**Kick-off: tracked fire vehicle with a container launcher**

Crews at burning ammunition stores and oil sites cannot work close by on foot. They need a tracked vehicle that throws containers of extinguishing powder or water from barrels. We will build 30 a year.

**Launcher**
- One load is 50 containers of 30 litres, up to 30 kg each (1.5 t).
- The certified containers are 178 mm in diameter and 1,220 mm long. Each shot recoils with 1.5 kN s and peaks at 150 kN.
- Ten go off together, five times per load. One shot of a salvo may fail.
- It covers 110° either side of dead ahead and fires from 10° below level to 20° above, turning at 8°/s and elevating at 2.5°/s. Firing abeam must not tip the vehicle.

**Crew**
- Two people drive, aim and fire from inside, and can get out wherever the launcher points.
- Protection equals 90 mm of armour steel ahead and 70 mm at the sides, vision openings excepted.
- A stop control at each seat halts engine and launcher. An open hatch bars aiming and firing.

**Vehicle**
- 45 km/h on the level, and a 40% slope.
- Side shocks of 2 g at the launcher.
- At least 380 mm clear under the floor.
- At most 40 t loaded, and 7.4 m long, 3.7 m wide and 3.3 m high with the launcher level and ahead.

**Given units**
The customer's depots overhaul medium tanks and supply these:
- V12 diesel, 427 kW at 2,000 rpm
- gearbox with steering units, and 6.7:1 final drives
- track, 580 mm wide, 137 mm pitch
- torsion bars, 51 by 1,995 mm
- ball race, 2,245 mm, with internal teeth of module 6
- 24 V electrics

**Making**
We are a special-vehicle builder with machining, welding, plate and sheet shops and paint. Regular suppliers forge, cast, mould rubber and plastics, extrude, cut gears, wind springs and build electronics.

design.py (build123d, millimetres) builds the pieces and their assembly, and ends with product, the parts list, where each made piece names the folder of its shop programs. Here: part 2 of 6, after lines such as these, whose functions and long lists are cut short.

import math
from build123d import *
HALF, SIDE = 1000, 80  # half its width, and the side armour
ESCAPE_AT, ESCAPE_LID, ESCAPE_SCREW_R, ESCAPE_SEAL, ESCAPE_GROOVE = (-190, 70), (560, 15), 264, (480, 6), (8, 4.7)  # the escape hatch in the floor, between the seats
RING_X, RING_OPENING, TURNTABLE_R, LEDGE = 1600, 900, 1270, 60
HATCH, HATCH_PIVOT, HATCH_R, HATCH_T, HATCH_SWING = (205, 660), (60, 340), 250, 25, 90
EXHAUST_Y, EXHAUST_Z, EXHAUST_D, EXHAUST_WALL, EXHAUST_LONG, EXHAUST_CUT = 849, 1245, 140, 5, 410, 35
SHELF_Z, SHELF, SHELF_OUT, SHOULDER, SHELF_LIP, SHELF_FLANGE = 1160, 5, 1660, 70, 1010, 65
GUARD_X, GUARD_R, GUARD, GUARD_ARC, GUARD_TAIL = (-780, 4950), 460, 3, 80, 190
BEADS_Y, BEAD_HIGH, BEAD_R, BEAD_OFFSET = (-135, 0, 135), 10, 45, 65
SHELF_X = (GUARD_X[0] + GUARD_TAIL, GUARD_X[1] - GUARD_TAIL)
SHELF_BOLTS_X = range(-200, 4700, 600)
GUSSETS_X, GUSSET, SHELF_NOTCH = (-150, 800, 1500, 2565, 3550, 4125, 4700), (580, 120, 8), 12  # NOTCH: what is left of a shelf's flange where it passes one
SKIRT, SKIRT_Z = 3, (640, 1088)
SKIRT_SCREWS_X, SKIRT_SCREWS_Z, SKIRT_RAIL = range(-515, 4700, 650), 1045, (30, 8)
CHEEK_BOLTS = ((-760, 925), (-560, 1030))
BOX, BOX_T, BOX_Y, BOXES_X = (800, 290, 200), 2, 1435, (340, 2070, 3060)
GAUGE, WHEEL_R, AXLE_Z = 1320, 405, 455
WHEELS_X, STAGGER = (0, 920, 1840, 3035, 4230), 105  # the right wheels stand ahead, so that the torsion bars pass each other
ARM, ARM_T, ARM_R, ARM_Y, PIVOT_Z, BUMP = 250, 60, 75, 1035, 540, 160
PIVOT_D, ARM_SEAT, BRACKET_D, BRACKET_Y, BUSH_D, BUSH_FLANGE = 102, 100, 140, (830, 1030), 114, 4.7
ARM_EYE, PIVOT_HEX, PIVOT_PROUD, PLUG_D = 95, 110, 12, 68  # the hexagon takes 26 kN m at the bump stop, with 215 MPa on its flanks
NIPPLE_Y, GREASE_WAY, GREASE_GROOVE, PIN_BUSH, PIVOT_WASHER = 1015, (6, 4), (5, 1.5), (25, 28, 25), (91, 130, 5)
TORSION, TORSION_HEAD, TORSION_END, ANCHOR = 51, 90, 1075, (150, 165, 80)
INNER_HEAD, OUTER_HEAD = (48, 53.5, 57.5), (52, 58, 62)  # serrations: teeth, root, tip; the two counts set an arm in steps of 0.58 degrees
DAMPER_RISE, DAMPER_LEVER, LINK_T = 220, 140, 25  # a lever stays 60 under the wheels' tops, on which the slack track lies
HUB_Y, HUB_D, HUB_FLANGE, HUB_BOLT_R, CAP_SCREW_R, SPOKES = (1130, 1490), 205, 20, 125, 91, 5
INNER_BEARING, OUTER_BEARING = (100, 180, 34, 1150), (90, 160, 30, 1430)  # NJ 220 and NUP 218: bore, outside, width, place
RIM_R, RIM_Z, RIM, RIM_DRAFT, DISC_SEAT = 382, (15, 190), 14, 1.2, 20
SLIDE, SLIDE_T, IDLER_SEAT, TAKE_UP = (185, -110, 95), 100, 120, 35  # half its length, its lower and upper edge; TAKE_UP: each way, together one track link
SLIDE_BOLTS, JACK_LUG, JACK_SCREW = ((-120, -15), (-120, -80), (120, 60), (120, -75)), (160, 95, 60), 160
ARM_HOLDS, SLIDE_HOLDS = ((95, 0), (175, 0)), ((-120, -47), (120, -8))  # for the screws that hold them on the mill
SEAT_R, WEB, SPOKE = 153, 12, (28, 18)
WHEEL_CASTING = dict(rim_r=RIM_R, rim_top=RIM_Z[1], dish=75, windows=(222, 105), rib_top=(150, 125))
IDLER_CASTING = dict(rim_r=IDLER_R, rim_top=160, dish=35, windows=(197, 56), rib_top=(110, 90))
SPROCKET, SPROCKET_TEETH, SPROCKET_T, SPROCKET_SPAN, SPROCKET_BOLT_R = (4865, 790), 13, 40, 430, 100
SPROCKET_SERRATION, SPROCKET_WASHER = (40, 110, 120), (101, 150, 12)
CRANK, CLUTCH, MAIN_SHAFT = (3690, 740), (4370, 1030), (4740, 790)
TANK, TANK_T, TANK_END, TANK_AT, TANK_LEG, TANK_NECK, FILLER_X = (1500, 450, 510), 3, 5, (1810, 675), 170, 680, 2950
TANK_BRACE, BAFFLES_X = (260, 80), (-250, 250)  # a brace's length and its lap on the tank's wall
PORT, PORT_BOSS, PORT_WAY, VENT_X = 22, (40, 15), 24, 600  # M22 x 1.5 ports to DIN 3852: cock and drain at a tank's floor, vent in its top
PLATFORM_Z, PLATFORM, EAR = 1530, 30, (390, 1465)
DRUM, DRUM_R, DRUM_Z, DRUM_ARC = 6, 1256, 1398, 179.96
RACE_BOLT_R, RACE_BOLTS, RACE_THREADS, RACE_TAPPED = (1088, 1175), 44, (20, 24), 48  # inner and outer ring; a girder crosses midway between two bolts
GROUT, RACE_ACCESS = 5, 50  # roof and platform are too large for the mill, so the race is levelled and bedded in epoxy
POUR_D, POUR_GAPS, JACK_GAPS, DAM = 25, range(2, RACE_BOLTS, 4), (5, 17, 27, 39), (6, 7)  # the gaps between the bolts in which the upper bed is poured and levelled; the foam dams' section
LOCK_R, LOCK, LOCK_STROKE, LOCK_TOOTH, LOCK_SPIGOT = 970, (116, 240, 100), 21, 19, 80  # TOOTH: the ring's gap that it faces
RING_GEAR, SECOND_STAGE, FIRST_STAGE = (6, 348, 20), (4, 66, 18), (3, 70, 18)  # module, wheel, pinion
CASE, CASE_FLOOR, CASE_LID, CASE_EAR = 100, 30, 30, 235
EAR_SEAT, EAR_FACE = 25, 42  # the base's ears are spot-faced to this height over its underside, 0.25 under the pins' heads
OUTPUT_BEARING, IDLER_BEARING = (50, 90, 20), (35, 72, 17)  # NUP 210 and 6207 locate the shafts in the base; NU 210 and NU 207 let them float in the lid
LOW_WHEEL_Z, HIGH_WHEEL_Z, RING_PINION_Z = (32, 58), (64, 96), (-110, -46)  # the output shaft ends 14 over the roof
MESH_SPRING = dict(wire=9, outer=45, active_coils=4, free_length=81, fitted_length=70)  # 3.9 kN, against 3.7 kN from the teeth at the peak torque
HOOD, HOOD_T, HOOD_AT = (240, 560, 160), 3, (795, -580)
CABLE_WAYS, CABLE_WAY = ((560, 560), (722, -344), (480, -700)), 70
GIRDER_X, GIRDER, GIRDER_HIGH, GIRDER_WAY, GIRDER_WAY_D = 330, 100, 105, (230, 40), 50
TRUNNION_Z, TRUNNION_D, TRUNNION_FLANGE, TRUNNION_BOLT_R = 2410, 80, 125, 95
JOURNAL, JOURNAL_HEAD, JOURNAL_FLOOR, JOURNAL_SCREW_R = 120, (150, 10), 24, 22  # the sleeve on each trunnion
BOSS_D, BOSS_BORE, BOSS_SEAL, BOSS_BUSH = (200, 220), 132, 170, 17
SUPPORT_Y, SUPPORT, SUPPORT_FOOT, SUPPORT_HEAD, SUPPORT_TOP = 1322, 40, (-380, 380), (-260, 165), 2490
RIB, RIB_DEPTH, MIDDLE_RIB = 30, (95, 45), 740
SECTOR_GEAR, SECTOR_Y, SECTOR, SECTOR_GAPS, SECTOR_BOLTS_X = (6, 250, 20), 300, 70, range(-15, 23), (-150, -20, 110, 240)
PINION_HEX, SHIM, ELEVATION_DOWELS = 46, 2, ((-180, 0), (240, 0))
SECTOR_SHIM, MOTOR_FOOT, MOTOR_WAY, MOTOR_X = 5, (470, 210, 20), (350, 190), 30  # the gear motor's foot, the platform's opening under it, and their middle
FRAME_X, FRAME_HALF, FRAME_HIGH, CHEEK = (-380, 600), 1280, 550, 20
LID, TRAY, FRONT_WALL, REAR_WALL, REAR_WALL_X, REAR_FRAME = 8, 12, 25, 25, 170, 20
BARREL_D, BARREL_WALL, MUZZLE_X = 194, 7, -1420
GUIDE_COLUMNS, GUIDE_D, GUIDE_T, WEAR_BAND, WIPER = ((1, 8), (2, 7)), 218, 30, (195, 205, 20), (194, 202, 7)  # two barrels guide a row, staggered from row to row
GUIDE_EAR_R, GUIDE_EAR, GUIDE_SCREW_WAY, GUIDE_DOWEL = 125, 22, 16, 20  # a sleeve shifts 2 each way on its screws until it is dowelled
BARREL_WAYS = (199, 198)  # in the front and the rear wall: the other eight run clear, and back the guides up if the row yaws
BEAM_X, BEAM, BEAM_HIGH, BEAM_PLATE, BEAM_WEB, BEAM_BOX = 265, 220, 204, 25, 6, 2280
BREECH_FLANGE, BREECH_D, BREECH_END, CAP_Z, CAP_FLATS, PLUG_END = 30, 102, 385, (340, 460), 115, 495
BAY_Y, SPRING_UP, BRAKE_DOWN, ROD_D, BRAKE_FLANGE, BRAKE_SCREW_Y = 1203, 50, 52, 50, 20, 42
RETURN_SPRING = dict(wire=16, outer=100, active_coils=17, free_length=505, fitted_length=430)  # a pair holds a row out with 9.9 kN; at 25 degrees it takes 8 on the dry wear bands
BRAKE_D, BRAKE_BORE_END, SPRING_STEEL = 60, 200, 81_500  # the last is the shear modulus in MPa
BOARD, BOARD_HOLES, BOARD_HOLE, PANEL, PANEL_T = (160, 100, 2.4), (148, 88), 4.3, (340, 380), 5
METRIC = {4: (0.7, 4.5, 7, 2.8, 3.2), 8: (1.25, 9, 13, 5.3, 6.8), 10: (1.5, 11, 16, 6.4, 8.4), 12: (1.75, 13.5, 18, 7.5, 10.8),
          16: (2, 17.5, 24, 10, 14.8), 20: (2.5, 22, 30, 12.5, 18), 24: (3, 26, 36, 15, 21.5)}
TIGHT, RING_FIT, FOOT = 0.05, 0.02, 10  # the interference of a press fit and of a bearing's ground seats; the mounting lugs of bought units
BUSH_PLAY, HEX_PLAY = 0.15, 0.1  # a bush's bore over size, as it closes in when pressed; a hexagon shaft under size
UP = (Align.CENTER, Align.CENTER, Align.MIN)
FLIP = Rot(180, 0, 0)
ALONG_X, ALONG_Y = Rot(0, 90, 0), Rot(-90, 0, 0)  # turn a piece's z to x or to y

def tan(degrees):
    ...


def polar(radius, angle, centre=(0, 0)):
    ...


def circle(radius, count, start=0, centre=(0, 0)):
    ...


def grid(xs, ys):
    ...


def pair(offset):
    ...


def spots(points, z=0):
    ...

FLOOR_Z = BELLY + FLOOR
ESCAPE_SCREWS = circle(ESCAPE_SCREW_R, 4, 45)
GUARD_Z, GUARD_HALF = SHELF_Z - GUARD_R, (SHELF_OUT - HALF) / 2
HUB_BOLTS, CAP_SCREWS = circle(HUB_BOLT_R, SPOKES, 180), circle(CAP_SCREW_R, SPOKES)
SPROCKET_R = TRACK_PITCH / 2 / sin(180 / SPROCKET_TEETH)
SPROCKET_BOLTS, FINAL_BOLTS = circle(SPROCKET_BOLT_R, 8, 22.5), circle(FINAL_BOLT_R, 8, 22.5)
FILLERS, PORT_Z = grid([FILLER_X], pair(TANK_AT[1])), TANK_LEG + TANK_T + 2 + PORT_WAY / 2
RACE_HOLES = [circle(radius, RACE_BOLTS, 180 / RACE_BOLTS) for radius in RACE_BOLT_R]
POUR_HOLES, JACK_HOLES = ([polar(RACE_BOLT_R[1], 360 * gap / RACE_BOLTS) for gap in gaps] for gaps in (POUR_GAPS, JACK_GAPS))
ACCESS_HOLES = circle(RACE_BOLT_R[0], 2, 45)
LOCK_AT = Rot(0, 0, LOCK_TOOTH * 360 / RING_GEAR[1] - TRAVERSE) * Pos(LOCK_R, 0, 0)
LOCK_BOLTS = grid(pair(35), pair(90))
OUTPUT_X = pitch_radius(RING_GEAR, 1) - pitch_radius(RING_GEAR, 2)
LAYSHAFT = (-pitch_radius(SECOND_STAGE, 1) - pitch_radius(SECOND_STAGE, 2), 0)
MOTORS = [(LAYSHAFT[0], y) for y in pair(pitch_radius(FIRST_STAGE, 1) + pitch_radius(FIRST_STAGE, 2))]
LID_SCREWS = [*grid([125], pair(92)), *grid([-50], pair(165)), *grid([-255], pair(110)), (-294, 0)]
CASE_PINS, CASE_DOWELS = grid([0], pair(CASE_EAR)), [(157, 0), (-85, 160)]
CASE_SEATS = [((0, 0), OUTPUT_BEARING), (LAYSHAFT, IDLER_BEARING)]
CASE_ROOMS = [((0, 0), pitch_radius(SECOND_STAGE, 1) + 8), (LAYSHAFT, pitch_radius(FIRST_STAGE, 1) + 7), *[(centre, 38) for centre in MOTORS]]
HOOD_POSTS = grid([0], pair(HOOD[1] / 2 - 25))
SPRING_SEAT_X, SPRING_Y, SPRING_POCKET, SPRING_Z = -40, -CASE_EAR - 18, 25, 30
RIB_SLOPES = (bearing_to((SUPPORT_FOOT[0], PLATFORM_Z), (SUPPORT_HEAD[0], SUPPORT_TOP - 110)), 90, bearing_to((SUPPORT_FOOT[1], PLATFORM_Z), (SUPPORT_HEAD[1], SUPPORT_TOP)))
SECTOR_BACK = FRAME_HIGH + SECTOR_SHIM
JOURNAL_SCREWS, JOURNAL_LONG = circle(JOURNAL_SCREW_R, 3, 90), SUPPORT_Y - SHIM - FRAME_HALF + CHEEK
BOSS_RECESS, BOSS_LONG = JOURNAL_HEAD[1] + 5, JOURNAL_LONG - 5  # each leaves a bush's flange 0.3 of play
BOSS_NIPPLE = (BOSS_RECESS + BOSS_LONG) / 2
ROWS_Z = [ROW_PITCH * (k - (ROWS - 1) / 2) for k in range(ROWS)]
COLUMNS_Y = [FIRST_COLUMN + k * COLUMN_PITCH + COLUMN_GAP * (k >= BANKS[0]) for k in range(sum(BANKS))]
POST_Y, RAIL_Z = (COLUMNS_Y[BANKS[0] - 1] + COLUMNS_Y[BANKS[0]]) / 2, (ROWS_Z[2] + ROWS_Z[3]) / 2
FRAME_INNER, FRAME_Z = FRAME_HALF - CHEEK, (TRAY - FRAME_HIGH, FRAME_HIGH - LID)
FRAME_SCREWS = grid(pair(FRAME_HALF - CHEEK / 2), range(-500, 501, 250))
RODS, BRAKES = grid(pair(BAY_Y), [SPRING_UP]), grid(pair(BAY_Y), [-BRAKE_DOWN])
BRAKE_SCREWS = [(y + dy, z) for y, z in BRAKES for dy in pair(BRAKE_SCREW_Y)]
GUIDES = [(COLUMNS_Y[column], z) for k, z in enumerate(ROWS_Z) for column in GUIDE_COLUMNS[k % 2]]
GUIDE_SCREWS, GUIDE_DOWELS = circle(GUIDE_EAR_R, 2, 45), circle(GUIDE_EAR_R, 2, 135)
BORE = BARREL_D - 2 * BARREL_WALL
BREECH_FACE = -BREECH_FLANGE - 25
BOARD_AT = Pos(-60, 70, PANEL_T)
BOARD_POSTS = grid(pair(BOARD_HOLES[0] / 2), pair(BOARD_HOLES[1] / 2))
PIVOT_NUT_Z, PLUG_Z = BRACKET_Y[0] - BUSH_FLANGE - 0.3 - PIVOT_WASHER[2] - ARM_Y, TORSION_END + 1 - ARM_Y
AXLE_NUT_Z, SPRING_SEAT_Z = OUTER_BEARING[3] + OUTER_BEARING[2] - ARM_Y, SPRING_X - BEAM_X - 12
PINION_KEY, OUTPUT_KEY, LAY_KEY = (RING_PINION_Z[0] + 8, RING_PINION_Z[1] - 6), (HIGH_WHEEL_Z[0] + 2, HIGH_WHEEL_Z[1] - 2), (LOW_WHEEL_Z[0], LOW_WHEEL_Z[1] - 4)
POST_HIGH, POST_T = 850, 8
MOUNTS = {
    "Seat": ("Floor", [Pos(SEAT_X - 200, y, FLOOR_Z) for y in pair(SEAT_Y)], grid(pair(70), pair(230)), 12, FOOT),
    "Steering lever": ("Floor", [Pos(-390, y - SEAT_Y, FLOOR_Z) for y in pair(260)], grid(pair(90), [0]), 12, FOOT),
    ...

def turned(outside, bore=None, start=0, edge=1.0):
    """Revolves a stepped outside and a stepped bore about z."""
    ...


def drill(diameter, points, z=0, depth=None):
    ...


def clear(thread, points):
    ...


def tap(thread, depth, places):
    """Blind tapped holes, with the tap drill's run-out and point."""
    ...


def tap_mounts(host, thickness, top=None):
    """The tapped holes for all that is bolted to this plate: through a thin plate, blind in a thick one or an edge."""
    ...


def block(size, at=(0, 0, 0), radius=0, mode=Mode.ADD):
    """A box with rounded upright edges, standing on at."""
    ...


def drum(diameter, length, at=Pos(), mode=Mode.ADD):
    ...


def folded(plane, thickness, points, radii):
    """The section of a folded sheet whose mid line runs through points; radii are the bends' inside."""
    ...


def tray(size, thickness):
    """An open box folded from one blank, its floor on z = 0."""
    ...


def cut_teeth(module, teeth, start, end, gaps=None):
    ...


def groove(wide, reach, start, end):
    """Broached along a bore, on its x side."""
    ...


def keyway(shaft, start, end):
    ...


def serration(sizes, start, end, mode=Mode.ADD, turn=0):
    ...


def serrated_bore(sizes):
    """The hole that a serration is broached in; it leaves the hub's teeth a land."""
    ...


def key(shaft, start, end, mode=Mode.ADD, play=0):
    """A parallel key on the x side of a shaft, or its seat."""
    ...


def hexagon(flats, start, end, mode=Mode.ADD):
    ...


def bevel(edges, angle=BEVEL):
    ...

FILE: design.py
def make_hatch():
    """Swings aside about its origin."""
    reach = math.dist(HATCH, HATCH_PIVOT)
    with BuildPart() as lid:
        with BuildSketch():
            with Locations((reach / 4, 0)):
                SlotCenterToCenter(reach / 2, 90)
            with Locations((reach, 0)):
                Circle(HATCH_R)
        extrude(amount=HATCH_T)
        hexagon(36.4, 0, HATCH_T, Mode.SUBTRACT)
    return lid.part


def make_escape_hatch():
    """Lies on the floor inside, on an O-ring. Four wing screws free it, and it is lifted aside; the launcher can stand over both upper hatches."""
    with BuildPart() as lid:
        drum(*ESCAPE_LID)
        with BuildSketch():
            Circle(ESCAPE_SEAL[0] / 2 + ESCAPE_GROOVE[0])
            Circle(ESCAPE_SEAL[0] / 2, mode=Mode.SUBTRACT)
        extrude(amount=ESCAPE_GROOVE[1], mode=Mode.SUBTRACT)
        clear(12, ESCAPE_SCREWS)
    return lid.part


def make_exhaust_pipe():
    with BuildPart() as pipe:
        drum(EXHAUST_D, EXHAUST_LONG + EXHAUST_D)
        drum(EXHAUST_D - 2 * EXHAUST_WALL, EXHAUST_LONG + EXHAUST_D, mode=Mode.SUBTRACT)
        split(bisect_by=Plane.XY.offset(EXHAUST_LONG).rotated((0, EXHAUST_CUT, 0)), keep=Keep.BOTTOM)
    return pipe.part


# ---------------------------------------------------------------- shelves, mudguards, skirts and boxes

def make_right_shelf():
    """Drawn from the hull's side outward, its top on z = 0."""
    mid, wide = SHELF / 2, SHELF_OUT - HALF
    line = [(mid, SHELF_FLANGE), (mid, -mid), (wide - mid, -mid), (wide - mid, SHELF_LIP - SHELF_Z)]
    flange_starts = SHELF_BOLTS_X[0] - 60
    with BuildPart() as shelf:
        extrude(folded(Plane.YZ.offset(SHELF_X[0]), SHELF, line, (10, SHOULDER - SHELF)), amount=SHELF_X[1] - SHELF_X[0], dir=(1, 0, 0))
        with Locations((flange_starts, 0, -SHELF)):  # the flange ends where the hull's side falls away
            Box(400, 10 + SHELF + 5, 100, align=(Align.MAX, Align.MIN, Align.MIN), mode=Mode.SUBTRACT)
        for x in GUSSETS_X:  # room for a gusset and its welds
            block((4 * GUSSET[2], 4 * SHELF, SHELF_FLANGE), (x, 0, SHELF_NOTCH), mode=Mode.SUBTRACT)
        with Locations(*[Pos(x, 0, 40) * ALONG_Y for x in SHELF_BOLTS_X]):
            Hole(METRIC[12][1] / 2, 2 * SHELF)
        with Locations(*[Pos(x, wide, SKIRT_SCREWS_Z - SHELF_Z) * ALONG_Y for x in SKIRT_SCREWS_X]):
            Hole(METRIC[8][1] / 2, 2 * SHELF)
    return shelf.part


def make_left_shelf():
    with BuildPart() as shelf:
        add(mirror(make_right_shelf(), about=Plane.XZ, mode=Mode.PRIVATE))
        block((EXHAUST_D + 20, 4 * SHELF, SHELF_FLANGE), (CRANK[0], 0, SHELF_NOTCH), mode=Mode.SUBTRACT)  # the exhaust passes
    return shelf.part


def make_gusset():
    """Welded to the hull's side and on the shelf, which hangs from it. At 3 g, with a man and a container beside it, it comes to 90 MPa."""
    long, high, thickness = GUSSET
    snipe = SHELF_NOTCH + SHELF + 3
    with BuildPart() as gusset:
        with BuildSketch():
            Polygon((snipe, 0), (long, 0), (long, 10), (30, high), (0, high), (0, snipe), align=None)
        extrude(amount=thickness)
    return gusset.part


def mudguard_form(inset):
    """The solid under a mudguard's outer face, or under a face so far inside it. Its origin is the centre of the curve."""
    middle = 90 + GUARD_ARC / 2
    with BuildPart() as form:
        with BuildSketch(Plane.XZ):
            Circle(GUARD_R - inset)
            Rectangle(2 * GUARD_TAIL, 2 * (GUARD_R - inset), align=(Align.MIN, Align.CENTER))
            with Locations((2 * GUARD_TAIL, 0)):
                Rectangle(GUARD_R, 2 * GUARD_R, align=(Align.MIN, Align.CENTER), mode=Mode.SUBTRACT)
        extrude(amount=GUARD_HALF - inset, both=True)
        fillet([e for e in form.edges() if abs(abs(e.center().Y) - GUARD_HALF + inset) < 0.01 and e.center().X < 2 * GUARD_TAIL - 1], SHOULDER - inset)
        x, z = polar(BEAD_OFFSET, middle)
        with Locations(*[Pos(x, y, z) * ALONG_Y * Rot(0, 0, 45) for y in BEADS_Y]):
            Torus(GUARD_R + BEAD_HIGH - BEAD_OFFSET - BEAD_R, BEAD_R - inset)
    return form.part


def make_mudguard():
    """A pressed crown with round shoulders and three beads; the cheeks are welded to it."""
    with BuildPart() as guard:
        add(mudguard_form(0))
        add(mudguard_form(GUARD), mode=Mode.SUBTRACT)
        with BuildSketch(Plane.XZ):
            Polygon((0, 0), (GUARD_TAIL, 0), (GUARD_TAIL, 2 * GUARD_R), polar(3 * GUARD_R, 135), polar(2 * GUARD_R, 90 + GUARD_ARC), align=None)
            Circle(GUARD_R - SHOULDER, mode=Mode.SUBTRACT)
            Rectangle(GUARD_R, 2 * (GUARD_R - SHOULDER), align=(Align.MIN, Align.CENTER), mode=Mode.SUBTRACT)
        extrude(amount=GUARD_HALF + 1, both=True, mode=Mode.INTERSECT)
    return guard.part


def cheek(*lower_edge):
    radius = GUARD_R - SHOULDER
    with BuildSketch() as outline:
        with BuildLine():
            Polyline(polar(radius, 90 + GUARD_ARC), *lower_edge, (GUARD_TAIL, radius), (0, radius))
            RadiusArc((0, radius), polar(radius, 90 + GUARD_ARC), -radius)
        make_face()
    return outline.sketch


def make_outer_cheek():
    with BuildPart() as plate:
        extrude(cheek((GUARD_TAIL, -10)), amount=GUARD)
    return plate.part


def make_inner_cheek():
    """Closes a front mudguard down to the glacis, and is bolted to the hull's side."""
    bolts = [(x - GUARD_X[0], z - GUARD_Z) for x, z in CHEEK_BOLTS]
    with BuildPart() as plate:
        extrude(cheek((-300, 46), (-120, 159), (bolts[0][0], bolts[0][1] - 25), (bolts[1][0] + 30, bolts[1][1] - 20), (bolts[1][0] + 30, GUARD_R - SHOULDER - 10)), amount=GUARD)
        clear(12, bolts)
    return plate.part


def make_skirt():
    with BuildPart() as skirt:
        with BuildSketch():
            with Locations((SHELF_X[0], SKIRT_Z[0])):
                RectangleRounded(SHELF_X[1] - SHELF_X[0], SKIRT_Z[1] - SKIRT_Z[0], 10, align=Align.MIN)
        extrude(amount=SKIRT)
        clear(8, grid(SKIRT_SCREWS_X, [SKIRT_SCREWS_Z]))
    return skirt.part


def make_skirt_rail():
    """Lies behind a shelf's lip, and takes the skirt's screws."""
    with BuildPart() as rail:
        with Locations((SHELF_X[0] + 20, 0, 0)):
            Box(SHELF_X[1] - SHELF_X[0] - 40, *SKIRT_RAIL, align=(Align.MIN, Align.CENTER, Align.MIN))
        drill(8, grid(SKIRT_SCREWS_X, [0]))
    return rail.part


def make_stowage_box():
    with BuildPart() as box:
        tray(BOX, BOX_T)
    return box.part


def make_box_lid():
    with BuildPart() as lid:
        tray((BOX[0] + 4 * BOX_T + 2, BOX[1] + 4 * BOX_T + 2, 35), BOX_T)
    return lid.part


def make_box_rib():
    with BuildPart() as rib:
        Box(280, 16, 5, align=UP)
    return rib.part


# ---------------------------------------------------------------- suspension

def make_arm_bracket():
    """Its x points up. Grease runs from the nipple along a way behind the outer bush, and fills the room between the bushes."""
    long = BRACKET_Y[1] - BRACKET_Y[0]
    with BuildPart() as bracket:
        turned([(BRACKET_D, HALF - BRACKET_Y[0]), (BRACKET_D + 20, long)], [(BUSH_D, long)])
        groove(GREASE_WAY[0], BUSH_D / 2 + GREASE_WAY[1], 0, long)
        drum(8, BRACKET_D, Pos(0, 0, NIPPLE_Y - BRACKET_Y[0]) * ALONG_X, Mode.SUBTRACT)
    return bracket.part


def make_arm_bush():
    with BuildPart() as bush:
        turned([(BUSH_D + 2 * TIGHT, 0), (130, BUSH_FLANGE)], [(PIVOT_D + BUSH_PLAY, BUSH_FLANGE)], start=-55)
        groove(GREASE_GROOVE[0], PIVOT_D / 2 + GREASE_GROOVE[1], -55, BUSH_FLANGE)  # on the unloaded side; it feeds journal and flange
    return bush.part


def pivot_blank():
    nut_face, plug, end = PIVOT_NUT_Z, PLUG_Z, ARM_T + PIVOT_PROUD
    with BuildPart() as blank:
        turned([(90, nut_face), (87, nut_face + PIVOT_WASHER[2]), (PIVOT_D - 0.1, 0), (PIVOT_HEX + 16, end)],
               [(OUTER_HEAD[2] + 1, plug - 85), (serrated_bore(OUTER_HEAD), plug - 6), (PLUG_D + 2, plug), (PLUG_D, end)], start=nut_face - 22)
    return blank.part


def make_arm_pivot():
    """The arm turns it by its hexagon, and its serration twists the torsion bar; z = 0 is the arm's inner face."""
    with BuildPart() as pivot:
        add(pivot_blank())
        hexagon(PIVOT_HEX + TIGHT, PIVOT_NUT_Z - 22, ARM_T + PIVOT_PROUD, Mode.INTERSECT)
        serration(OUTER_HEAD, PLUG_Z - 86, PLUG_Z, Mode.SUBTRACT)
    return pivot.part


def make_pivot_washer():
    """The nut clamps it on the pivot's shoulder, and it runs against the inner bush's flange."""
    return ring(*PIVOT_WASHER)


def arm_outline():
    flank = math.degrees(math.acos((ARM_EYE - ARM_R) / ARM))
    with BuildSketch(mode=Mode.PRIVATE) as outline:
        Circle(ARM_EYE)
        with Locations((ARM, 0)):
            Circle(ARM_R)
        Polygon(polar(ARM_EYE, flank), polar(ARM_EYE, -flank), polar(ARM_R, -flank, (ARM, 0)), polar(ARM_R, flank, (ARM, 0)), align=None)
    return outline.sketch


def make_arm():
    with BuildPart() as arm:
        extrude(arm_outline(), amount=ARM_T)
        hexagon(PIVOT_HEX, 0, ARM_T, Mode.SUBTRACT)
        drill(ARM_SEAT, [(ARM, 0)])
        drill(PIN_BUSH[1], [(DAMPER_LEVER, 0)])
        clear(8, ARM_HOLDS)
    return arm.part


def axle(root, start=0):
    """A wheel's spindle on the steps of its root; z = 0 is the arms' inner face."""
    seat, outer, nut_face = INNER_BEARING[3] - ARM_Y, OUTER_BEARING[3] - ARM_Y, AXLE_NUT_Z
    with BuildPart() as spindle:
        turned([*root, (125, seat), (INNER_BEARING[0] + RING_FIT, seat + INNER_BEARING[2] + 2), (98, outer),
                (OUTER_BEARING[0] + RING_FIT, nut_face - 1), (87, nut_face + 4), (90, nut_face + 20)], start=start)
    return spindle.part


def make_stub_axle():
    return axle([(ARM_SEAT + TIGHT, ARM_T)])


def make_bar_anchor():
    """Stands on the floor against the hull's side, saddled on that side's arm bracket; its origin is on the bar's axis."""
    with BuildPart() as anchor:
        block(ANCHOR, (0, FLOOR_Z + ANCHOR[1] / 2 - PIVOT_Z, 0))
        drill(BRACKET_D + 0.1, [(-STAGGER, 0)])
        drill(serrated_bore(INNER_HEAD), [(0, 0)])
        serration(INNER_HEAD, 0, ANCHOR[2], Mode.SUBTRACT)
    return anchor.part


def make_bump_stop():
    with BuildPart() as stop:
        Box(100, 60, ARM_Y + ARM_T - HALF, align=UP)
    return stop.part


def make_damper_lever():
    with BuildPart() as lever:
        with BuildSketch():
            with Locations((DAMPER_LEVER / 2, 0)):
                SlotCenterToCenter(DAMPER_LEVER, 80)
        extrude(amount=LINK_T)
        hexagon(41.2, 0, LINK_T, Mode.SUBTRACT)
        drill(PIN_BUSH[1], [(DAMPER_LEVER, 0)])
    return lever.part


def make_damper_link():
    with BuildPart() as link:
        with BuildSketch():
            with Locations((DAMPER_RISE / 2, 0)):
                SlotCenterToCenter(DAMPER_RISE, 50)
        extrude(amount=LINK_T)
        drill(20, [(0, 0), (DAMPER_RISE, 0)])
    return link.part


# ---------------------------------------------------------------- wheels, idlers and sprockets

def make_wheel_hub():
    """z = 0 is the middle of the track."""
    start, end = (y - GAUGE for y in HUB_Y)
    inner, outer = INNER_BEARING[3] + INNER_BEARING[2] - GAUGE, OUTER_BEARING[3] - GAUGE
    with BuildPart() as hub:
        turned([(HUB_D - 0.2, -HUB_FLANGE / 2), (292, HUB_FLANGE / 2), (HUB_D - 0.2, end)], [(INNER_BEARING[1] - RING_FIT, inner), (150, outer), (OUTER_BEARING[1] - RING_FIT, end)], start)
        drill(METRIC[20][1], HUB_BOLTS, 0, HUB_FLANGE)
        tap(10, 20, spots(CAP_SCREWS, end))
    return hub.part


def make_hub_cap():
    """Its spigot holds the outer bearing's ring; z = 0 is the hub's end."""
    spigot = OUTER_BEARING[3] + OUTER_BEARING[2] - HUB_Y[1] + 0.2
    outside, wall = OUTER_BEARING[1] / 2 - 0.1, 8
    with BuildPart() as cap:
        with BuildSketch(Plane.XZ):
            with BuildLine():
                Polyline((0, 55), (0, 20), (outside - wall, 20), (outside - wall, spigot), (outside - 1, spigot), (outside, spigot + 1), (outside, 0),
                         (HUB_D / 2, 0), (HUB_D / 2, 10), (outside, 10), (outside, 15))
                RadiusArc((outside, 15), (outside - 40, 55), -40)
                Line((outside - 40, 55), (0, 55))
            make_face()
        revolve(axis=Axis.Z)
        clear(10, CAP_SCREWS)
    return cap.part


def rim_bore(rim_r, **_):
    return rim_r - RIM


def wheel_hollow(stock, **sizes):
    """The room behind a disc's web and rim, which a core leaves, with the core's print."""
    low, inside, outside, dish = RIM_Z[0], rim_bore(**sizes), sizes["rim_r"] + 30, sizes["dish"]
    with BuildPart(mode=Mode.PRIVATE) as hollow:
        with BuildSketch(Plane.XZ):
            Polygon((SEAT_R - stock * 10 / low, -stock), (SEAT_R + 10, low), (inside - 30, dish), (inside, dish), (inside + 3, low), (outside, low), (outside + 2, -stock), (outside, -40), (SEAT_R + 2, -40), align=None)
        revolve(axis=Axis.Z)
    return hollow.part


def drain_holes(**sizes):
    return circle(rim_bore(**sizes) - 18, SPOKES, 18)


def wheel_casting(stock=0, **sizes):  # the foundry's fillets are left out
    """A dished disc with a rim, and ribs between round windows; z = 0 is its seat on the hub. With stock: as it leaves the sand."""
    rim_r, rim_top, dish, windows, rib_top = (sizes[word] for word in ("rim_r", "rim_top", "dish", "windows", "rib_top"))
    low, bore, inside = RIM_Z[0], 0 if stock else HUB_D / 2, rim_bore(**sizes)
    draft = (rim_top - low) * tan(RIM_DRAFT)
    rim = (rim_r + stock + draft * bool(stock), rim_r + stock)  # it carries a tyre or runs on the track, and is machined
    with BuildPart() as disc:
        with BuildSketch(Plane.XZ):
            Polygon((bore, -stock), (rim[0], -stock), (rim[0], low), (rim[1], rim_top), (inside, rim_top), (inside - 4, dish + WEB), (inside - 32, dish + WEB),
                    (SEAT_R + 4, low + WEB), (SEAT_R, DISC_SEAT + 2), (bore, DISC_SEAT + 2), align=None)
        revolve(axis=Axis.Z)
        start, end = HUB_D / 2 + 8, inside + 3
        with BuildPart(mode=Mode.PRIVATE) as rib:
            with BuildSketch(Plane.YZ.offset(start)):
                Polygon((-SPOKE[0] / 2, 8), (SPOKE[0] / 2, 8), (SPOKE[1] / 2, rib_top[0]), (-SPOKE[1] / 2, rib_top[0]), align=None)
            extrude(amount=end - start)
            split(bisect_by=Plane.YZ.offset(start).rotated((0, 4, 0)), keep=Keep.TOP)
            split(bisect_by=Plane((start, 0, rib_top[0] - 5), z_dir=(rib_top[0] - rib_top[1], 0, end - start)), keep=Keep.BOTTOM)
        with PolarLocations(0, SPOKES):
            add(rib.part)
        add(wheel_hollow(stock, **sizes), mode=Mode.SUBTRACT)
        with Locations(*spots(circle(windows[0], SPOKES, 180), -10)):
            Cone(windows[1] / 2 - 2, windows[1] / 2 + 3, 120, align=UP, mode=Mode.SUBTRACT)
        if not stock:
            clear(20, HUB_BOLTS)
            drill(8, drain_holes(**sizes))
            for x, y in HUB_BOLTS:
                drum(40, 5, Pos(x, y, DISC_SEAT), Mode.SUBTRACT)
    return disc.part


def make_wheel_disc():
    return wheel_casting(**WHEEL_CASTING)


def make_idler_disc():
    return wheel_casting(**IDLER_CASTING)


def make_tyre():
    """Vulcanised on the disc's machined and primed rim."""
    low, high = RIM_Z
    with BuildPart() as tyre:
        with BuildSketch(Plane.XZ):
            Polygon((RIM_R, low), (WHEEL_R - 4, low), (WHEEL_R, low + 8), (WHEEL_R, high - 14), (WHEEL_R - 8, high), (RIM_R, high), align=None)
        revolve(axis=Axis.Z)
    return tyre.part


def slide_outline():
    half, low, high = SLIDE
    with BuildSketch(mode=Mode.PRIVATE) as outline:
        Polygon((-half, low), (half, low), (half, high), (-45, high), (-half, 0), align=None)  # its nose keeps under the glacis
        fillet(outline.vertices(), 25)
    return outline.sketch


def make_idler_slide():
    """Drawn in side view, with the axle at its origin. Its bolts are only slackened, by a spanner behind the idler, and never come out."""
    with BuildPart() as slide:
        extrude(slide_outline(), amount=SLIDE_T)
        drill(IDLER_SEAT, [(0, 0)])
        clear(8, SLIDE_HOLDS)
        with BuildSketch():
            with Locations(*SLIDE_BOLTS):
                SlotCenterToCenter(2 * TAKE_UP, METRIC[24][1])
        extrude(amount=SLIDE_T, mode=Mode.SUBTRACT)
    return slide.part


def make_idler_axle():
    """A braked or reversing track pulls at it with 190 kN: 250 MPa at its root, and 120 kN on each of the slide's front bolts."""
    return axle([(IDLER_SEAT + TIGHT, HALF + SLIDE_T - ARM_Y), (130, HUB_Y[0] - 2 - ARM_Y)], HALF + 1 - ARM_Y)


def make_jack_lug():
    """Stands on the hull's side behind an idler's slide; its origin is on the tensioning screw's axis."""
    with BuildPart() as lug:
        block(JACK_LUG, (0, (JACK_LUG[1] - SLIDE_T) / 2, 0))
        drill(24, [(0, 0)])
    return lug.part


def make_sprocket_hub():
    end = SPROCKET_SPAN + 2 * SPROCKET_T
    with BuildPart() as hub:
        turned([(158, SPROCKET_T), (240, end - SPROCKET_T), (158, end)], [(serrated_bore(SPROCKET_SERRATION), end)])
        serration(SPROCKET_SERRATION, 0, end, Mode.SUBTRACT)
        tap(20, 40, spots(SPROCKET_BOLTS, end - SPROCKET_T) + [spot * FLIP for spot in spots(SPROCKET_BOLTS, SPROCKET_T)])
    return hub.part


def make_sprocket_washer():
    """Spreads the lock nut's narrow face over the hub's end."""
    return ring(*SPROCKET_WASHER)


def make_sprocket_ring():
    """The first gullet lies on x."""
    with BuildPart() as ring:
        with BuildSketch():
            Circle(SPROCKET_R + 24)
            with PolarLocations(SPROCKET_R + 10, SPROCKET_TEETH):
                Circle(42, mode=Mode.SUBTRACT)
            with PolarLocations(190, 6):
                Circle(42, mode=Mode.SUBTRACT)
            Circle(80, mode=Mode.SUBTRACT)
        extrude(amount=SPROCKET_T)
        clear(20, SPROCKET_BOLTS)
    return ring.part


# ---------------------------------------------------------------- inside the hull

def make_tank_shell():
    """Floor, inner wall and top in one; the open side is closed by a flat sheet."""
    edge, wall, low = TANK[1] / 2 - TANK_T, (TANK_T - TANK[1]) / 2, TANK_T / 2
    with BuildPart() as shell:
        extrude(folded(Plane.YZ, TANK_T, [(edge, TANK[2] - low), (wall, TANK[2] - low), (wall, low), (edge, low)], (12, 12)), amount=TANK[0] / 2, both=True)
        drill(32, [(TANK_NECK, 0)], TANK[2], 2 * TANK_T)
        drill(PORT_WAY, [(VENT_X, 0)], TANK[2], 2 * TANK_T)
    return shell.part


def make_tank_end():
    """Closes the tank, and runs on down as its leg."""
    mid = TANK_END / 2
    with BuildPart() as end:
        extrude(folded(Plane.XZ, TANK_END, [(mid, TANK_LEG + TANK[2]), (mid, mid), (55, mid)], [10]), amount=TANK[1] / 2 + TANK_END, both=True)
        clear(12, MOUNTS["Tank end"][2])
        drum(PORT_WAY, TANK_END, Pos(0, 0, PORT_Z) * ALONG_X, Mode.SUBTRACT)
    return end.part


def make_tank_boss():
    """Welded over a hole in a tank, and tapped for a fitting."""
    with BuildPart() as boss:
        drum(*PORT_BOSS)
        drill(PORT, [(0, 0)])
    return boss.part


def make_tank_brace():
    """Laps the tank's wall and stays a leg, so that the full tank stands 5 g fore and aft."""
    long, lap = TANK_BRACE
    with BuildPart() as brace:
        with BuildSketch():
            Polygon((0, 15 - TANK_LEG), (30, 15 - TANK_LEG), (long, 0), (long, lap), (0, lap), align=None)
        extrude(amount=TANK_END)
    return brace.part


def make_tank_baffle():
    """Fuel and air pass at its corners, and through its holes."""
    with BuildPart() as baffle:
        with BuildSketch() as outline:
            Rectangle(TANK[1] - 2 * TANK_T, TANK[2] - 2 * TANK_T)
            chamfer(outline.vertices(), 50)
            with GridLocations(200, 220, 2, 2):
                Circle(40, mode=Mode.SUBTRACT)
        extrude(amount=TANK_T)
    return baffle.part


def make_tank_side():
    with BuildPart() as side:
        Box(TANK[0], TANK[2], TANK_T, align=UP)
    return side.part


def make_tank_neck():
    with BuildPart() as neck:
        drum(38, 30)
        drum(32, 30, mode=Mode.SUBTRACT)
    return neck.part


def make_ring_post():
    """Holds the slip ring under the turntable's centre, its foot beside a torsion bar."""
    mid = POST_T / 2
    with BuildPart() as post:
        extrude(folded(Plane.XZ, POST_T, [(-85, POST_HIGH - mid), (125, POST_HIGH - mid), (125, mid), (215, mid)], (18, 18)), amount=80, both=True)
        drill(METRIC[12][1], MOUNTS["Ring post"][2], 0, 2 * POST_T)
        drill(70, [(0, 0)], POST_HIGH, 2 * POST_T)
        tap_mounts("Ring post", POST_T, POST_HIGH)
    return post.part


def make_switch_panel():
    with BuildPart() as panel:
        with BuildSketch():
            RectangleRounded(*PANEL, 10)
        extrude(amount=PANEL_T)
        clear(8, MOUNTS["Switch panel"][2])
        drill(4, [(x + BOARD_AT.position.X, y + BOARD_AT.position.Y) for x, y in BOARD_POSTS])
        tap_mounts("Switch panel", PANEL_T)
    return panel.part


def make_interlock_board():
    with BuildPart() as board:
        with BuildSketch():
            Rectangle(*BOARD[:2])
        extrude(amount=BOARD[2])
        drill(BOARD_HOLE, BOARD_POSTS)
    return board.part


# ---------------------------------------------------------------- turntable and supports

def make_platform():
    with BuildPart() as platform:
        with BuildSketch():
            Circle(TURNTABLE_R)
            Rectangle(2 * EAR[0], 2 * EAR[1])
            with Locations((OUTPUT_X, 0), *[(OUTPUT_X + x, y) for x, y in MOTORS]):
                Circle(78, mode=Mode.SUBTRACT)
            with Locations((MOTOR_X, SECTOR_Y + 150)):
                RectangleRounded(*MOTOR_WAY, 20, mode=Mode.SUBTRACT)
            with Locations((0, 0), *CABLE_WAYS):
                Circle(CABLE_WAY / 2, mode=Mode.SUBTRACT)
            with Locations(*ACCESS_HOLES):  # for a socket on the race's inner bolts
                Circle(RACE_ACCESS / 2, mode=Mode.SUBTRACT)
        extrude(amount=PLATFORM)
        clear(RACE_THREADS[1], RACE_HOLES[1])
        drill(POUR_D, POUR_HOLES)  # the grout goes in at every other one, until it rises in those between
        drill(16, JACK_HOLES)
        with Locations(LOCK_AT):
            Hole(LOCK_SPIGOT / 2)
            clear(16, LOCK_BOLTS)
        drill(16, [(x, y + SECTOR_Y + 150) for x, y in ELEVATION_DOWELS])
        clear(8, circle(55, 4, 45))
        drill(20, [(OUTPUT_X + x, y) for x, y in CASE_PINS])
        drill(8, [(HOOD_AT[0] + x, HOOD_AT[1] + y) for x, y in HOOD_POSTS])
        tap_mounts("Platform", PLATFORM)
    return platform.part


def make_girder():
    """Runs from support to support, and brings their feet's load in to the ball race."""
    with BuildPart() as girder:
        with BuildSketch():
            Rectangle(2 * SUPPORT_Y, GIRDER_HIGH, align=(Align.CENTER, Align.MIN))
            with Locations(GIRDER_WAY):
                Circle(GIRDER_WAY_D / 2, mode=Mode.SUBTRACT)
        extrude(amount=GIRDER)
    return girder.part


def half_band(inside):
    with BuildPart() as band:
        with BuildSketch(Plane.XZ):
            with Locations((inside, 0)):
                Rectangle(DRUM, PLATFORM_Z - PLATFORM - DRUM_Z, align=Align.MIN)
        revolve(axis=Axis.Z, revolution_arc=DRUM_ARC)
    return band.part


def make_ring_drum():
    """Half of the rolled band that keeps dust from the ball race."""
    return half_band(DRUM_R)


def make_gear_guard():
    """Half of the band on the roof that keeps the crew's hands from the ring's teeth."""
    return half_band(RING_OPENING)


def make_support():
    """Drawn in side view, with its foot on y = 0."""
    high, axis = SUPPORT_TOP - PLATFORM_Z, (0, TRUNNION_Z - PLATFORM_Z)
    with BuildPart() as support:
        with BuildSketch() as outline:
            Polygon(*grid(SUPPORT_FOOT, [0]), (SUPPORT_HEAD[1], high), (0, high + 80), (SUPPORT_HEAD[0], high - 110), align=None)
            fillet(outline.vertices().group_by(Axis.Y)[-1], 130)
        extrude(amount=SUPPORT)
        drill(TRUNNION_D, [axis])
        drill(16, circle(TRUNNION_BOLT_R, 6, 0, axis))
    return support.part


def support_rib(long, slope=90):
    """A leaning rib's foot is bevelled from both faces: on either side of the vehicle, one half stands flat on the platform and the other opens for the weld."""
    with BuildPart() as rib:
        with BuildSketch():
            Polygon((0, 0), (RIB_DEPTH[0], 0), (RIB_DEPTH[1], long - 30), (15, long), (0, long), align=None)
        extrude(amount=RIB)
        if slope != 90:
            bevel([(grid((0, RIB_DEPTH[0]), [0]), RIB / 2, way) for way in (1, -1)], abs(90 - slope))
    return rib.part


def make_middle_rib():
    return support_rib(MIDDLE_RIB)


def make_front_rib():
    return support_rib(SUPPORT_TOP - PLATFORM_Z - 115, RIB_SLOPES[0])


def make_rear_rib():
    return support_rib(SUPPORT_TOP - PLATFORM_Z, RIB_SLOPES[2])


def make_trunnion():
    """Fixed in the support, and reaches into its sleeve; z = 0 is the support's outer face."""
    with BuildPart() as pin:
        turned([(TRUNNION_D - 0.1, 0), (2 * TRUNNION_FLANGE, 20)], start=FRAME_INNER + JOURNAL_FLOOR + 1 - SUPPORT_Y - SUPPORT)
        clear(16, circle(TRUNNION_BOLT_R, 6) + JOURNAL_SCREWS)
    return pin.part

def make_trunnion_sleeve():
    """The journal. Three screws through the trunnion draw it against its shim, and its head holds the block, so that each support can pull as well as push."""
    with BuildPart() as sleeve:
        turned([JOURNAL_HEAD, (JOURNAL - 0.05, JOURNAL_LONG)], [(0, JOURNAL_FLOOR), (TRUNNION_D, JOURNAL_LONG)])
        drill(16, JOURNAL_SCREWS)
    return sleeve.part


def make_trunnion_shim():
    """Chosen to fill the gap between sleeve and support; the outer bush's flange and its seal run on it."""
    return ring(TRUNNION_D + 1, BOSS_SEAL + 20, SHIM)


def make_motor_shim():
    """Chosen to give the elevating pinion 0.5 to 1 of backlash, with the block hung."""
    with BuildPart() as shim:
        with BuildSketch():
            with Locations((MOTOR_X, 0)):
                RectangleRounded(*MOTOR_FOOT[:2], 10)
                RectangleRounded(*MOTOR_WAY, 20, mode=Mode.SUBTRACT)
        extrude(amount=SHIM)
        clear(16, [*MOUNTS["Elevation gear motor"][2], *ELEVATION_DOWELS])
    return shim.part


def make_hood():
    """Covers the selector; drawn open side up."""
    with BuildPart() as hood:
        tray(HOOD, HOOD_T)
        clear(8, HOOD_POSTS)
    return hood.part


def make_hood_post():
    with BuildPart() as post:
        turned([(8, -3), (6, 0), (20, HOOD[2] - HOOD_T)], start=-18, edge=0.6)
        tap(8, 22, [Pos(0, 0, HOOD[2] - HOOD_T)])
    return post.part


# ---------------------------------------------------------------- traverse gearbox

def case_outline(ears):
    with BuildSketch(mode=Mode.PRIVATE) as outline:
        Polygon(*[(x, y * s) for s in (1, -1) for x, y in [(175, 50), (70, 175), (-105, 190), (-130, 215), (-225, 215), (-310, 70)][::s]], align=None)
        fillet(outline.vertices(), 40)
        if ears:
            RectangleRounded(-2 * SPRING_SEAT_X, 2 * CASE_EAR + 90, 10)
    return outline.sketch


def make_traverse_base():
    with BuildPart() as base:
        extrude(case_outline(ears=True), amount=CASE_FLOOR)
        for centre, (_, outside, wide) in CASE_SEATS:
            drum(outside - RING_FIT, wide, Pos(*centre, CASE_FLOOR - wide), Mode.SUBTRACT)
        drum(62, CASE_FLOOR, Pos(*LAYSHAFT, CASE_FLOOR - IDLER_BEARING[2] - 3), Mode.SUBTRACT)
        drill(72, [(0, 0)])
        drill(66, MOTORS)
        drill(28, CASE_PINS[:1])  # lets the case swing about the other pin, into mesh
        drill(25, CASE_PINS[1:])
        for x, y in CASE_PINS:
            drum(EAR_FACE, CASE_FLOOR, Pos(x, y, EAR_SEAT), Mode.SUBTRACT)
        drill(8, LID_SCREWS)
        drill(12, CASE_DOWELS)
        tap_mounts("Traverse base", CASE_FLOOR)
    return base.part


def make_traverse_case():
    """The wall round the gears, between base and lid."""
    with BuildPart() as case:
        with BuildSketch():
            add(case_outline(ears=True))
            for centre, radius in CASE_ROOMS:
                with Locations(centre):
                    Circle(radius, mode=Mode.SUBTRACT)
        extrude(amount=CASE - CASE_FLOOR)
        drill(EAR_FACE, CASE_PINS)  # the pins' heads pass through, and bear on the base alone
        drill(12, CASE_DOWELS)
        clear(8, LID_SCREWS)
    return case.part


def make_traverse_lid():
    with BuildPart() as lid:
        extrude(case_outline(ears=False), amount=CASE_LID)
        for centre, (_, outside, wide) in CASE_SEATS:
            drum(outside - RING_FIT, wide, Pos(*centre, 0), Mode.SUBTRACT)
            drum(outside - 10, wide + 3, Pos(*centre, 0), Mode.SUBTRACT)
        drill(12, CASE_DOWELS)
        clear(8, LID_SCREWS)
    return lid.part


def make_output_shaft():
    low, high = RING_PINION_Z
    bore = OUTPUT_BEARING[0] + RING_FIT
    with BuildPart() as shaft:
        turned([(40, low - 3), (37.5, low + 1), (45 - 0.03, high), (48, CASE_FLOOR - OUTPUT_BEARING[2] - 1), (bore, CASE_FLOOR), (62, HIGH_WHEEL_Z[0]),
                (55 + TIGHT, CASE), (bore, CASE + OUTPUT_BEARING[2])], start=low - 16, edge=0.6)
        drill(22, [(0, 0)])
        key(45, *PINION_KEY, Mode.SUBTRACT)
        key(55, *OUTPUT_KEY, Mode.SUBTRACT)
    return shaft.part


def make_layshaft():
    module, _, teeth = SECOND_STAGE
    bore, _, wide = IDLER_BEARING
    low, high = LOW_WHEEL_Z[1], HIGH_WHEEL_Z[1] + 1
    with BuildPart() as shaft:
        turned([(bore + RING_FIT, CASE_FLOOR), (45 + TIGHT, low), (module * (teeth + 2), high), (44, CASE), (bore + RING_FIT, CASE + wide)], start=CASE_FLOOR - wide, edge=0.6)
        cut_teeth(module, teeth, low, high)
        key(45, *LAY_KEY, Mode.SUBTRACT)
    return shaft.part


def gear_blank(module, teeth, wide, bore):
    with BuildPart() as blank:
        turned([(module * (teeth + 2), wide)], [(bore, wide)])
    return blank.part


def spur_gear(module, teeth, wide, bore):
    with BuildPart() as gear:
        add(gear_blank(module, teeth, wide, bore))
        cut_teeth(module, teeth, 0, wide)
        keyway(bore, 0, wide)
    return gear.part


def make_output_wheel():
    return spur_gear(*SECOND_STAGE[:2], HIGH_WHEEL_Z[1] - HIGH_WHEEL_Z[0], 55)


def make_lay_wheel():
    return spur_gear(*FIRST_STAGE[:2], LOW_WHEEL_Z[1] - LOW_WHEEL_Z[0], 45)


def make_motor_pinion():
    return spur_gear(FIRST_STAGE[0], FIRST_STAGE[2], LOW_WHEEL_Z[1] - LOW_WHEEL_Z[0] + 2, 24)


def make_aiming_pinion():
    """Meshes with the ball race's ring."""
    return spur_gear(RING_GEAR[0], RING_GEAR[2], RING_PINION_Z[1] - RING_PINION_Z[0], 45)


def make_elevating_pinion():
    """Meshes with the sector; a hexagon takes its 2 kN m."""
    module, _, teeth = SECTOR_GEAR
    with BuildPart() as gear:
        add(gear_blank(module, teeth, SECTOR, PINION_HEX - 0.5))
        cut_teeth(module, teeth, 0, SECTOR)
        hexagon(PINION_HEX, 0, SECTOR, Mode.SUBTRACT)
    return gear.part


def make_spring_block():
    _, _, holes, thread, high = MOUNTS["Spring block"]
    with BuildPart() as seat:
        block((80, 64, high), (-40, 0, 0))
        drum(MESH_SPRING["outer"] + 0.5, SPRING_POCKET, Pos(-SPRING_POCKET, 0, SPRING_Z) * ALONG_X, Mode.SUBTRACT)
        clear(thread, holes)
    return seat.part


def coil(spring):
    with BuildPart() as envelope:
        drum(spring["outer"], spring["fitted_length"])
        drum(spring["outer"] - 2 * spring["wire"], spring["fitted_length"], mode=Mode.SUBTRACT)
    return envelope.part


def make_mesh_spring():
    return coil(MESH_SPRING)


# ---------------------------------------------------------------- barrel block; its origin is on the trunnions' axis

def make_block_side():
    with BuildPart() as plate:
        with BuildSketch():
            with Locations((FRAME_X[0], 0)):
                Rectangle(FRAME_X[1] - FRAME_X[0], 2 * FRAME_HIGH, align=(Align.MIN, Align.CENTER))
            Circle(BOSS_D[0] / 2 + 0.5, mode=Mode.SUBTRACT)
        extrude(amount=CHEEK)
        tap(10, 25, [Pos(FRAME_X[1], z, CHEEK / 2) * ALONG_X for y, z in FRAME_SCREWS if y > 0])
    return plate.part


def make_trunnion_boss():
    """Its x points up. The nipple fills the room between the two bushes, and a seal closes each end."""
    with BuildPart() as boss:
        turned([(BOSS_D[0], CHEEK), (BOSS_D[1], BOSS_LONG)], [(BOSS_SEAL, BOSS_RECESS), (BOSS_BORE, BOSS_LONG)])
        drum(8, BOSS_D[1], Pos(0, 0, BOSS_NIPPLE) * ALONG_X, Mode.SUBTRACT)
    return boss.part


def make_trunnion_bush():
    with BuildPart() as bush:
        turned([(BOSS_BORE + 2 * TIGHT, 0), (JOURNAL_HEAD[0], BUSH_FLANGE)], [(JOURNAL + BUSH_PLAY, BUSH_FLANGE)], start=-BOSS_BUSH)
        groove(GREASE_GROOVE[0], JOURNAL / 2 + GREASE_GROOVE[1], -BOSS_BUSH, BUSH_FLANGE)  # below and astern, where neither weight nor recoil bears
    return bush.part


def make_lifting_pin():
    with BuildPart() as pin:
        turned([(70, 12), (45, 35)], edge=3)
    return pin.part


def frame_plate(thickness):
    with BuildSketch() as outline:
        with Locations((FRAME_X[0], 0)):
            Rectangle(FRAME_X[1] - FRAME_X[0], 2 * FRAME_INNER, align=(Align.MIN, Align.CENTER))
    extrude(outline.sketch, amount=thickness)


def make_block_lid():
    with BuildPart() as lid:
        frame_plate(LID)
    return lid.part


def make_block_tray():
    with BuildPart() as plate:
        frame_plate(TRAY)
        clear(16, grid(SECTOR_BOLTS_X, [SECTOR_Y]))
        tap_mounts("Block tray", TRAY)
    return plate.part


def barrel_wall(thickness, way, bay_holes, facing):
    """facing: 1 if its guide sleeves stand astern, -1 if ahead."""
    with BuildSketch() as outline:
        with Locations((0, FRAME_Z[0])):
            Rectangle(2 * FRAME_INNER, FRAME_Z[1] - FRAME_Z[0], align=(Align.CENTER, Align.MIN))
        with Locations(*grid(COLUMNS_Y, ROWS_Z)):
            Circle(way / 2, mode=Mode.SUBTRACT)
        for diameter, points in bay_holes:
            with Locations(*[(y, z + dz) for z in ROWS_Z for y, dz in points]):
                Circle(diameter / 2, mode=Mode.SUBTRACT)
        for diameter, points in ((12, GUIDE_SCREWS), (GUIDE_DOWEL, GUIDE_DOWELS)):
            with Locations(*[(y + facing * dy, z + dz) for y, z in GUIDES for dy, dz in points]):
                Circle(diameter / 2, mode=Mode.SUBTRACT)
    extrude(outline.sketch, amount=thickness)


def make_front_wall():
    """Carries the recoil brakes. They and the return springs go in, and come out, from the front, with the rows in place."""
    with BuildPart() as wall:
        barrel_wall(FRONT_WALL, BARREL_WAYS[0], [(RETURN_SPRING["outer"] + 2, RODS), (BRAKE_D + 1, BRAKES), (10, BRAKE_SCREWS)], -1)
        with BuildSketch():  # the springs' ways run out to the edge, where the sides close them
            with Locations(*grid(pair(FRAME_INNER), [z + SPRING_UP for z in ROWS_Z])):
                Rectangle(60, 70)
        extrude(amount=FRONT_WALL, mode=Mode.SUBTRACT)
        tap_mounts("Front wall", FRONT_WALL)
    return wall.part


def make_rear_wall():
    with BuildPart() as wall:
        barrel_wall(REAR_WALL, BARREL_WAYS[1], [(ROD_D + 4, RODS), (42, BRAKES)], 1)
    return wall.part


def guide_outline():
    with BuildSketch(mode=Mode.PRIVATE) as outline:
        Circle(GUIDE_D / 2)
        for turn in (45, 135):
            SlotCenterToCenter(2 * GUIDE_EAR_R, 2 * GUIDE_EAR, rotation=turn)
    return outline.sketch


def make_guide_sleeve():
    """Open toward its wall, which shuts wear band and wiper in. The rear ones are set by the jig that reams the beams' seats;
    the front ones are centred on their barrels with the row in place. Then each is dowelled."""
    with BuildPart() as sleeve:
        extrude(guide_outline(), amount=GUIDE_T)
        drum(WEAR_BAND[1], WEAR_BAND[2], mode=Mode.SUBTRACT)
        drum(WIPER[1], WEAR_BAND[2] + WIPER[2], mode=Mode.SUBTRACT)
        drill(BARREL_D + 3, [(0, 0)])
        drill(GUIDE_SCREW_WAY, GUIDE_SCREWS)
        drill(GUIDE_DOWEL, GUIDE_DOWELS)
    return sleeve.part


def make_rear_frame():
    """Rails and a post round the four banks of breeches."""
    ys, zs = (45 - FRAME_HALF, POST_Y - 50, POST_Y + 50, FRAME_HALF - 45), (55 - FRAME_HIGH, RAIL_Z - 32, RAIL_Z + 32, FRAME_HIGH - 55)
    with BuildPart() as frame:
        with BuildSketch():
            Rectangle(2 * FRAME_HALF, 2 * FRAME_HIGH)
            for i, k in grid((0, 2), (0, 2)):
                with Locations((ys[i], zs[k])):
                    RectangleRounded(ys[i + 1] - ys[i], zs[k + 1] - zs[k], 15, align=Align.MIN, mode=Mode.SUBTRACT)
        extrude(amount=REAR_FRAME)
        clear(10, FRAME_SCREWS)
    return frame.part


def sector_blank():
    module, teeth, _ = SECTOR_GEAR
    tip = module * (teeth + 2) / 2
    ends = [polar(tip, 360 * k / teeth) for k in (SECTOR_GAPS[0] + 0.1, SECTOR_GAPS[-1] - 0.1)]
    with BuildSketch() as blank:
        with BuildLine():
            Polyline(ends[0], (SECTOR_BACK, ends[0][1] + 50), (SECTOR_BACK, ends[1][1] - 50), ends[1])
            RadiusArc(ends[1], ends[0], tip)
        make_face()
    return blank.sketch


def make_sector():
    """Its origin is the trunnions' axis, and x points straight down from it."""
    with BuildPart() as sector:
        extrude(sector_blank(), amount=SECTOR, dir=(0, 0, 1))
        cut_teeth(*SECTOR_GEAR[:2], 0, SECTOR, SECTOR_GAPS)
        tap(16, 35, [Pos(SECTOR_BACK, x, SECTOR / 2) * Rot(0, -90, 0) for x in SECTOR_BOLTS_X])
    return sector.part


def make_sector_shim():
    """Chosen so that the sector runs true about the trunnions' seats."""
    with BuildPart() as shim:
        block((SECTOR_BOLTS_X[-1] - SECTOR_BOLTS_X[0] + 60, SECTOR, SECTOR_SHIM), ((SECTOR_BOLTS_X[0] + SECTOR_BOLTS_X[-1]) / 2, 0, 0))
        clear(16, grid(SECTOR_BOLTS_X, [0]))
    return shim.part


def beam_plate(long):
    with BuildSketch() as outline:
        Rectangle(long, BEAM_HIGH)
        with Locations(*grid(COLUMNS_Y, [0])):
            Circle(BREECH_D / 2, mode=Mode.SUBTRACT)
    extrude(outline.sketch, amount=BEAM_PLATE)


def make_row_beam():
    """The front of a welded box that carries a row; its ends take the springs' rods and the brakes. The box's seats are reamed in line after welding."""
    with BuildPart() as beam:
        beam_plate(2 * FRAME_INNER - 12)
        clear(24, RODS)
        clear(20, BRAKES)
    return beam.part


def make_beam_back():
    with BuildPart() as back:
        beam_plate(BEAM_BOX)
        tap_mounts("Beam back", BEAM_PLATE)
    return back.part


def make_beam_web():
    with BuildPart() as web:
        Box(BEAM_BOX, BEAM - 2 * BEAM_PLATE, BEAM_WEB, align=UP)
    return web.part


def make_barrel():
    """Cold-drawn tube, true to 0.4 on its diameter."""
    long = BEAM_X - BREECH_FLANGE - MUZZLE_X
    with BuildPart() as barrel:
        drum(BARREL_D, long)
        drum(BORE, long, mode=Mode.SUBTRACT)
    return barrel.part


def make_breech():
    """Closes a barrel and holds it in the row's beam, whose front face is z = 0."""
    with BuildPart() as breech:
        turned([(BORE - 0.2, -BREECH_FLANGE), (BARREL_D, 0), (BREECH_D - 0.15, BEAM - 5), (97, BEAM), (100, BEAM + 24), (92, CAP_Z[0] - 9), (84, CAP_Z[0]), (90, BREECH_END)],
               [(50, BREECH_END)], start=BREECH_FACE, edge=0)
        front, seam, *_, rear = breech.edges().filter_by(GeomType.CIRCLE).group_by(Axis.Z)
        chamfer([front.sort_by(SortBy.RADIUS)[-1], *rear], 1)
        chamfer(seam.sort_by(SortBy.RADIUS)[-1], BARREL_WALL - 1)  # the vee of the barrel's seam; the spigot centres the tube and backs the root
    return breech.part


def make_guide_barrel():
    """Of 42CrMo4, and left bare where the wear bands run. If one of an outer pair fails to fire, the row yaws with 2.2 kJ:
    the other eight barrels meet the walls and take two thirds of it at 300 MPa, and the two guides come to 440."""
    return make_barrel()


def make_guide_breech():
    """Of 42CrMo4, like its barrel."""
    return make_breech()


def make_breech_cap():
    """Screws on the breech, and shuts the cartridge in."""
    floor = BREECH_END + 10
    with BuildPart() as cap:
        turned([(140, floor + 20), (80, CAP_Z[1])], [(90, floor - 10), (92, floor), (32, CAP_Z[1])], start=CAP_Z[0], edge=0)
        chamfer(cap.edges().filter_by(GeomType.CIRCLE).group_by(Axis.Z)[0].sort_by(SortBy.RADIUS)[0], 1)
        hexagon(CAP_FLATS, *CAP_Z, Mode.INTERSECT)
    return cap.part
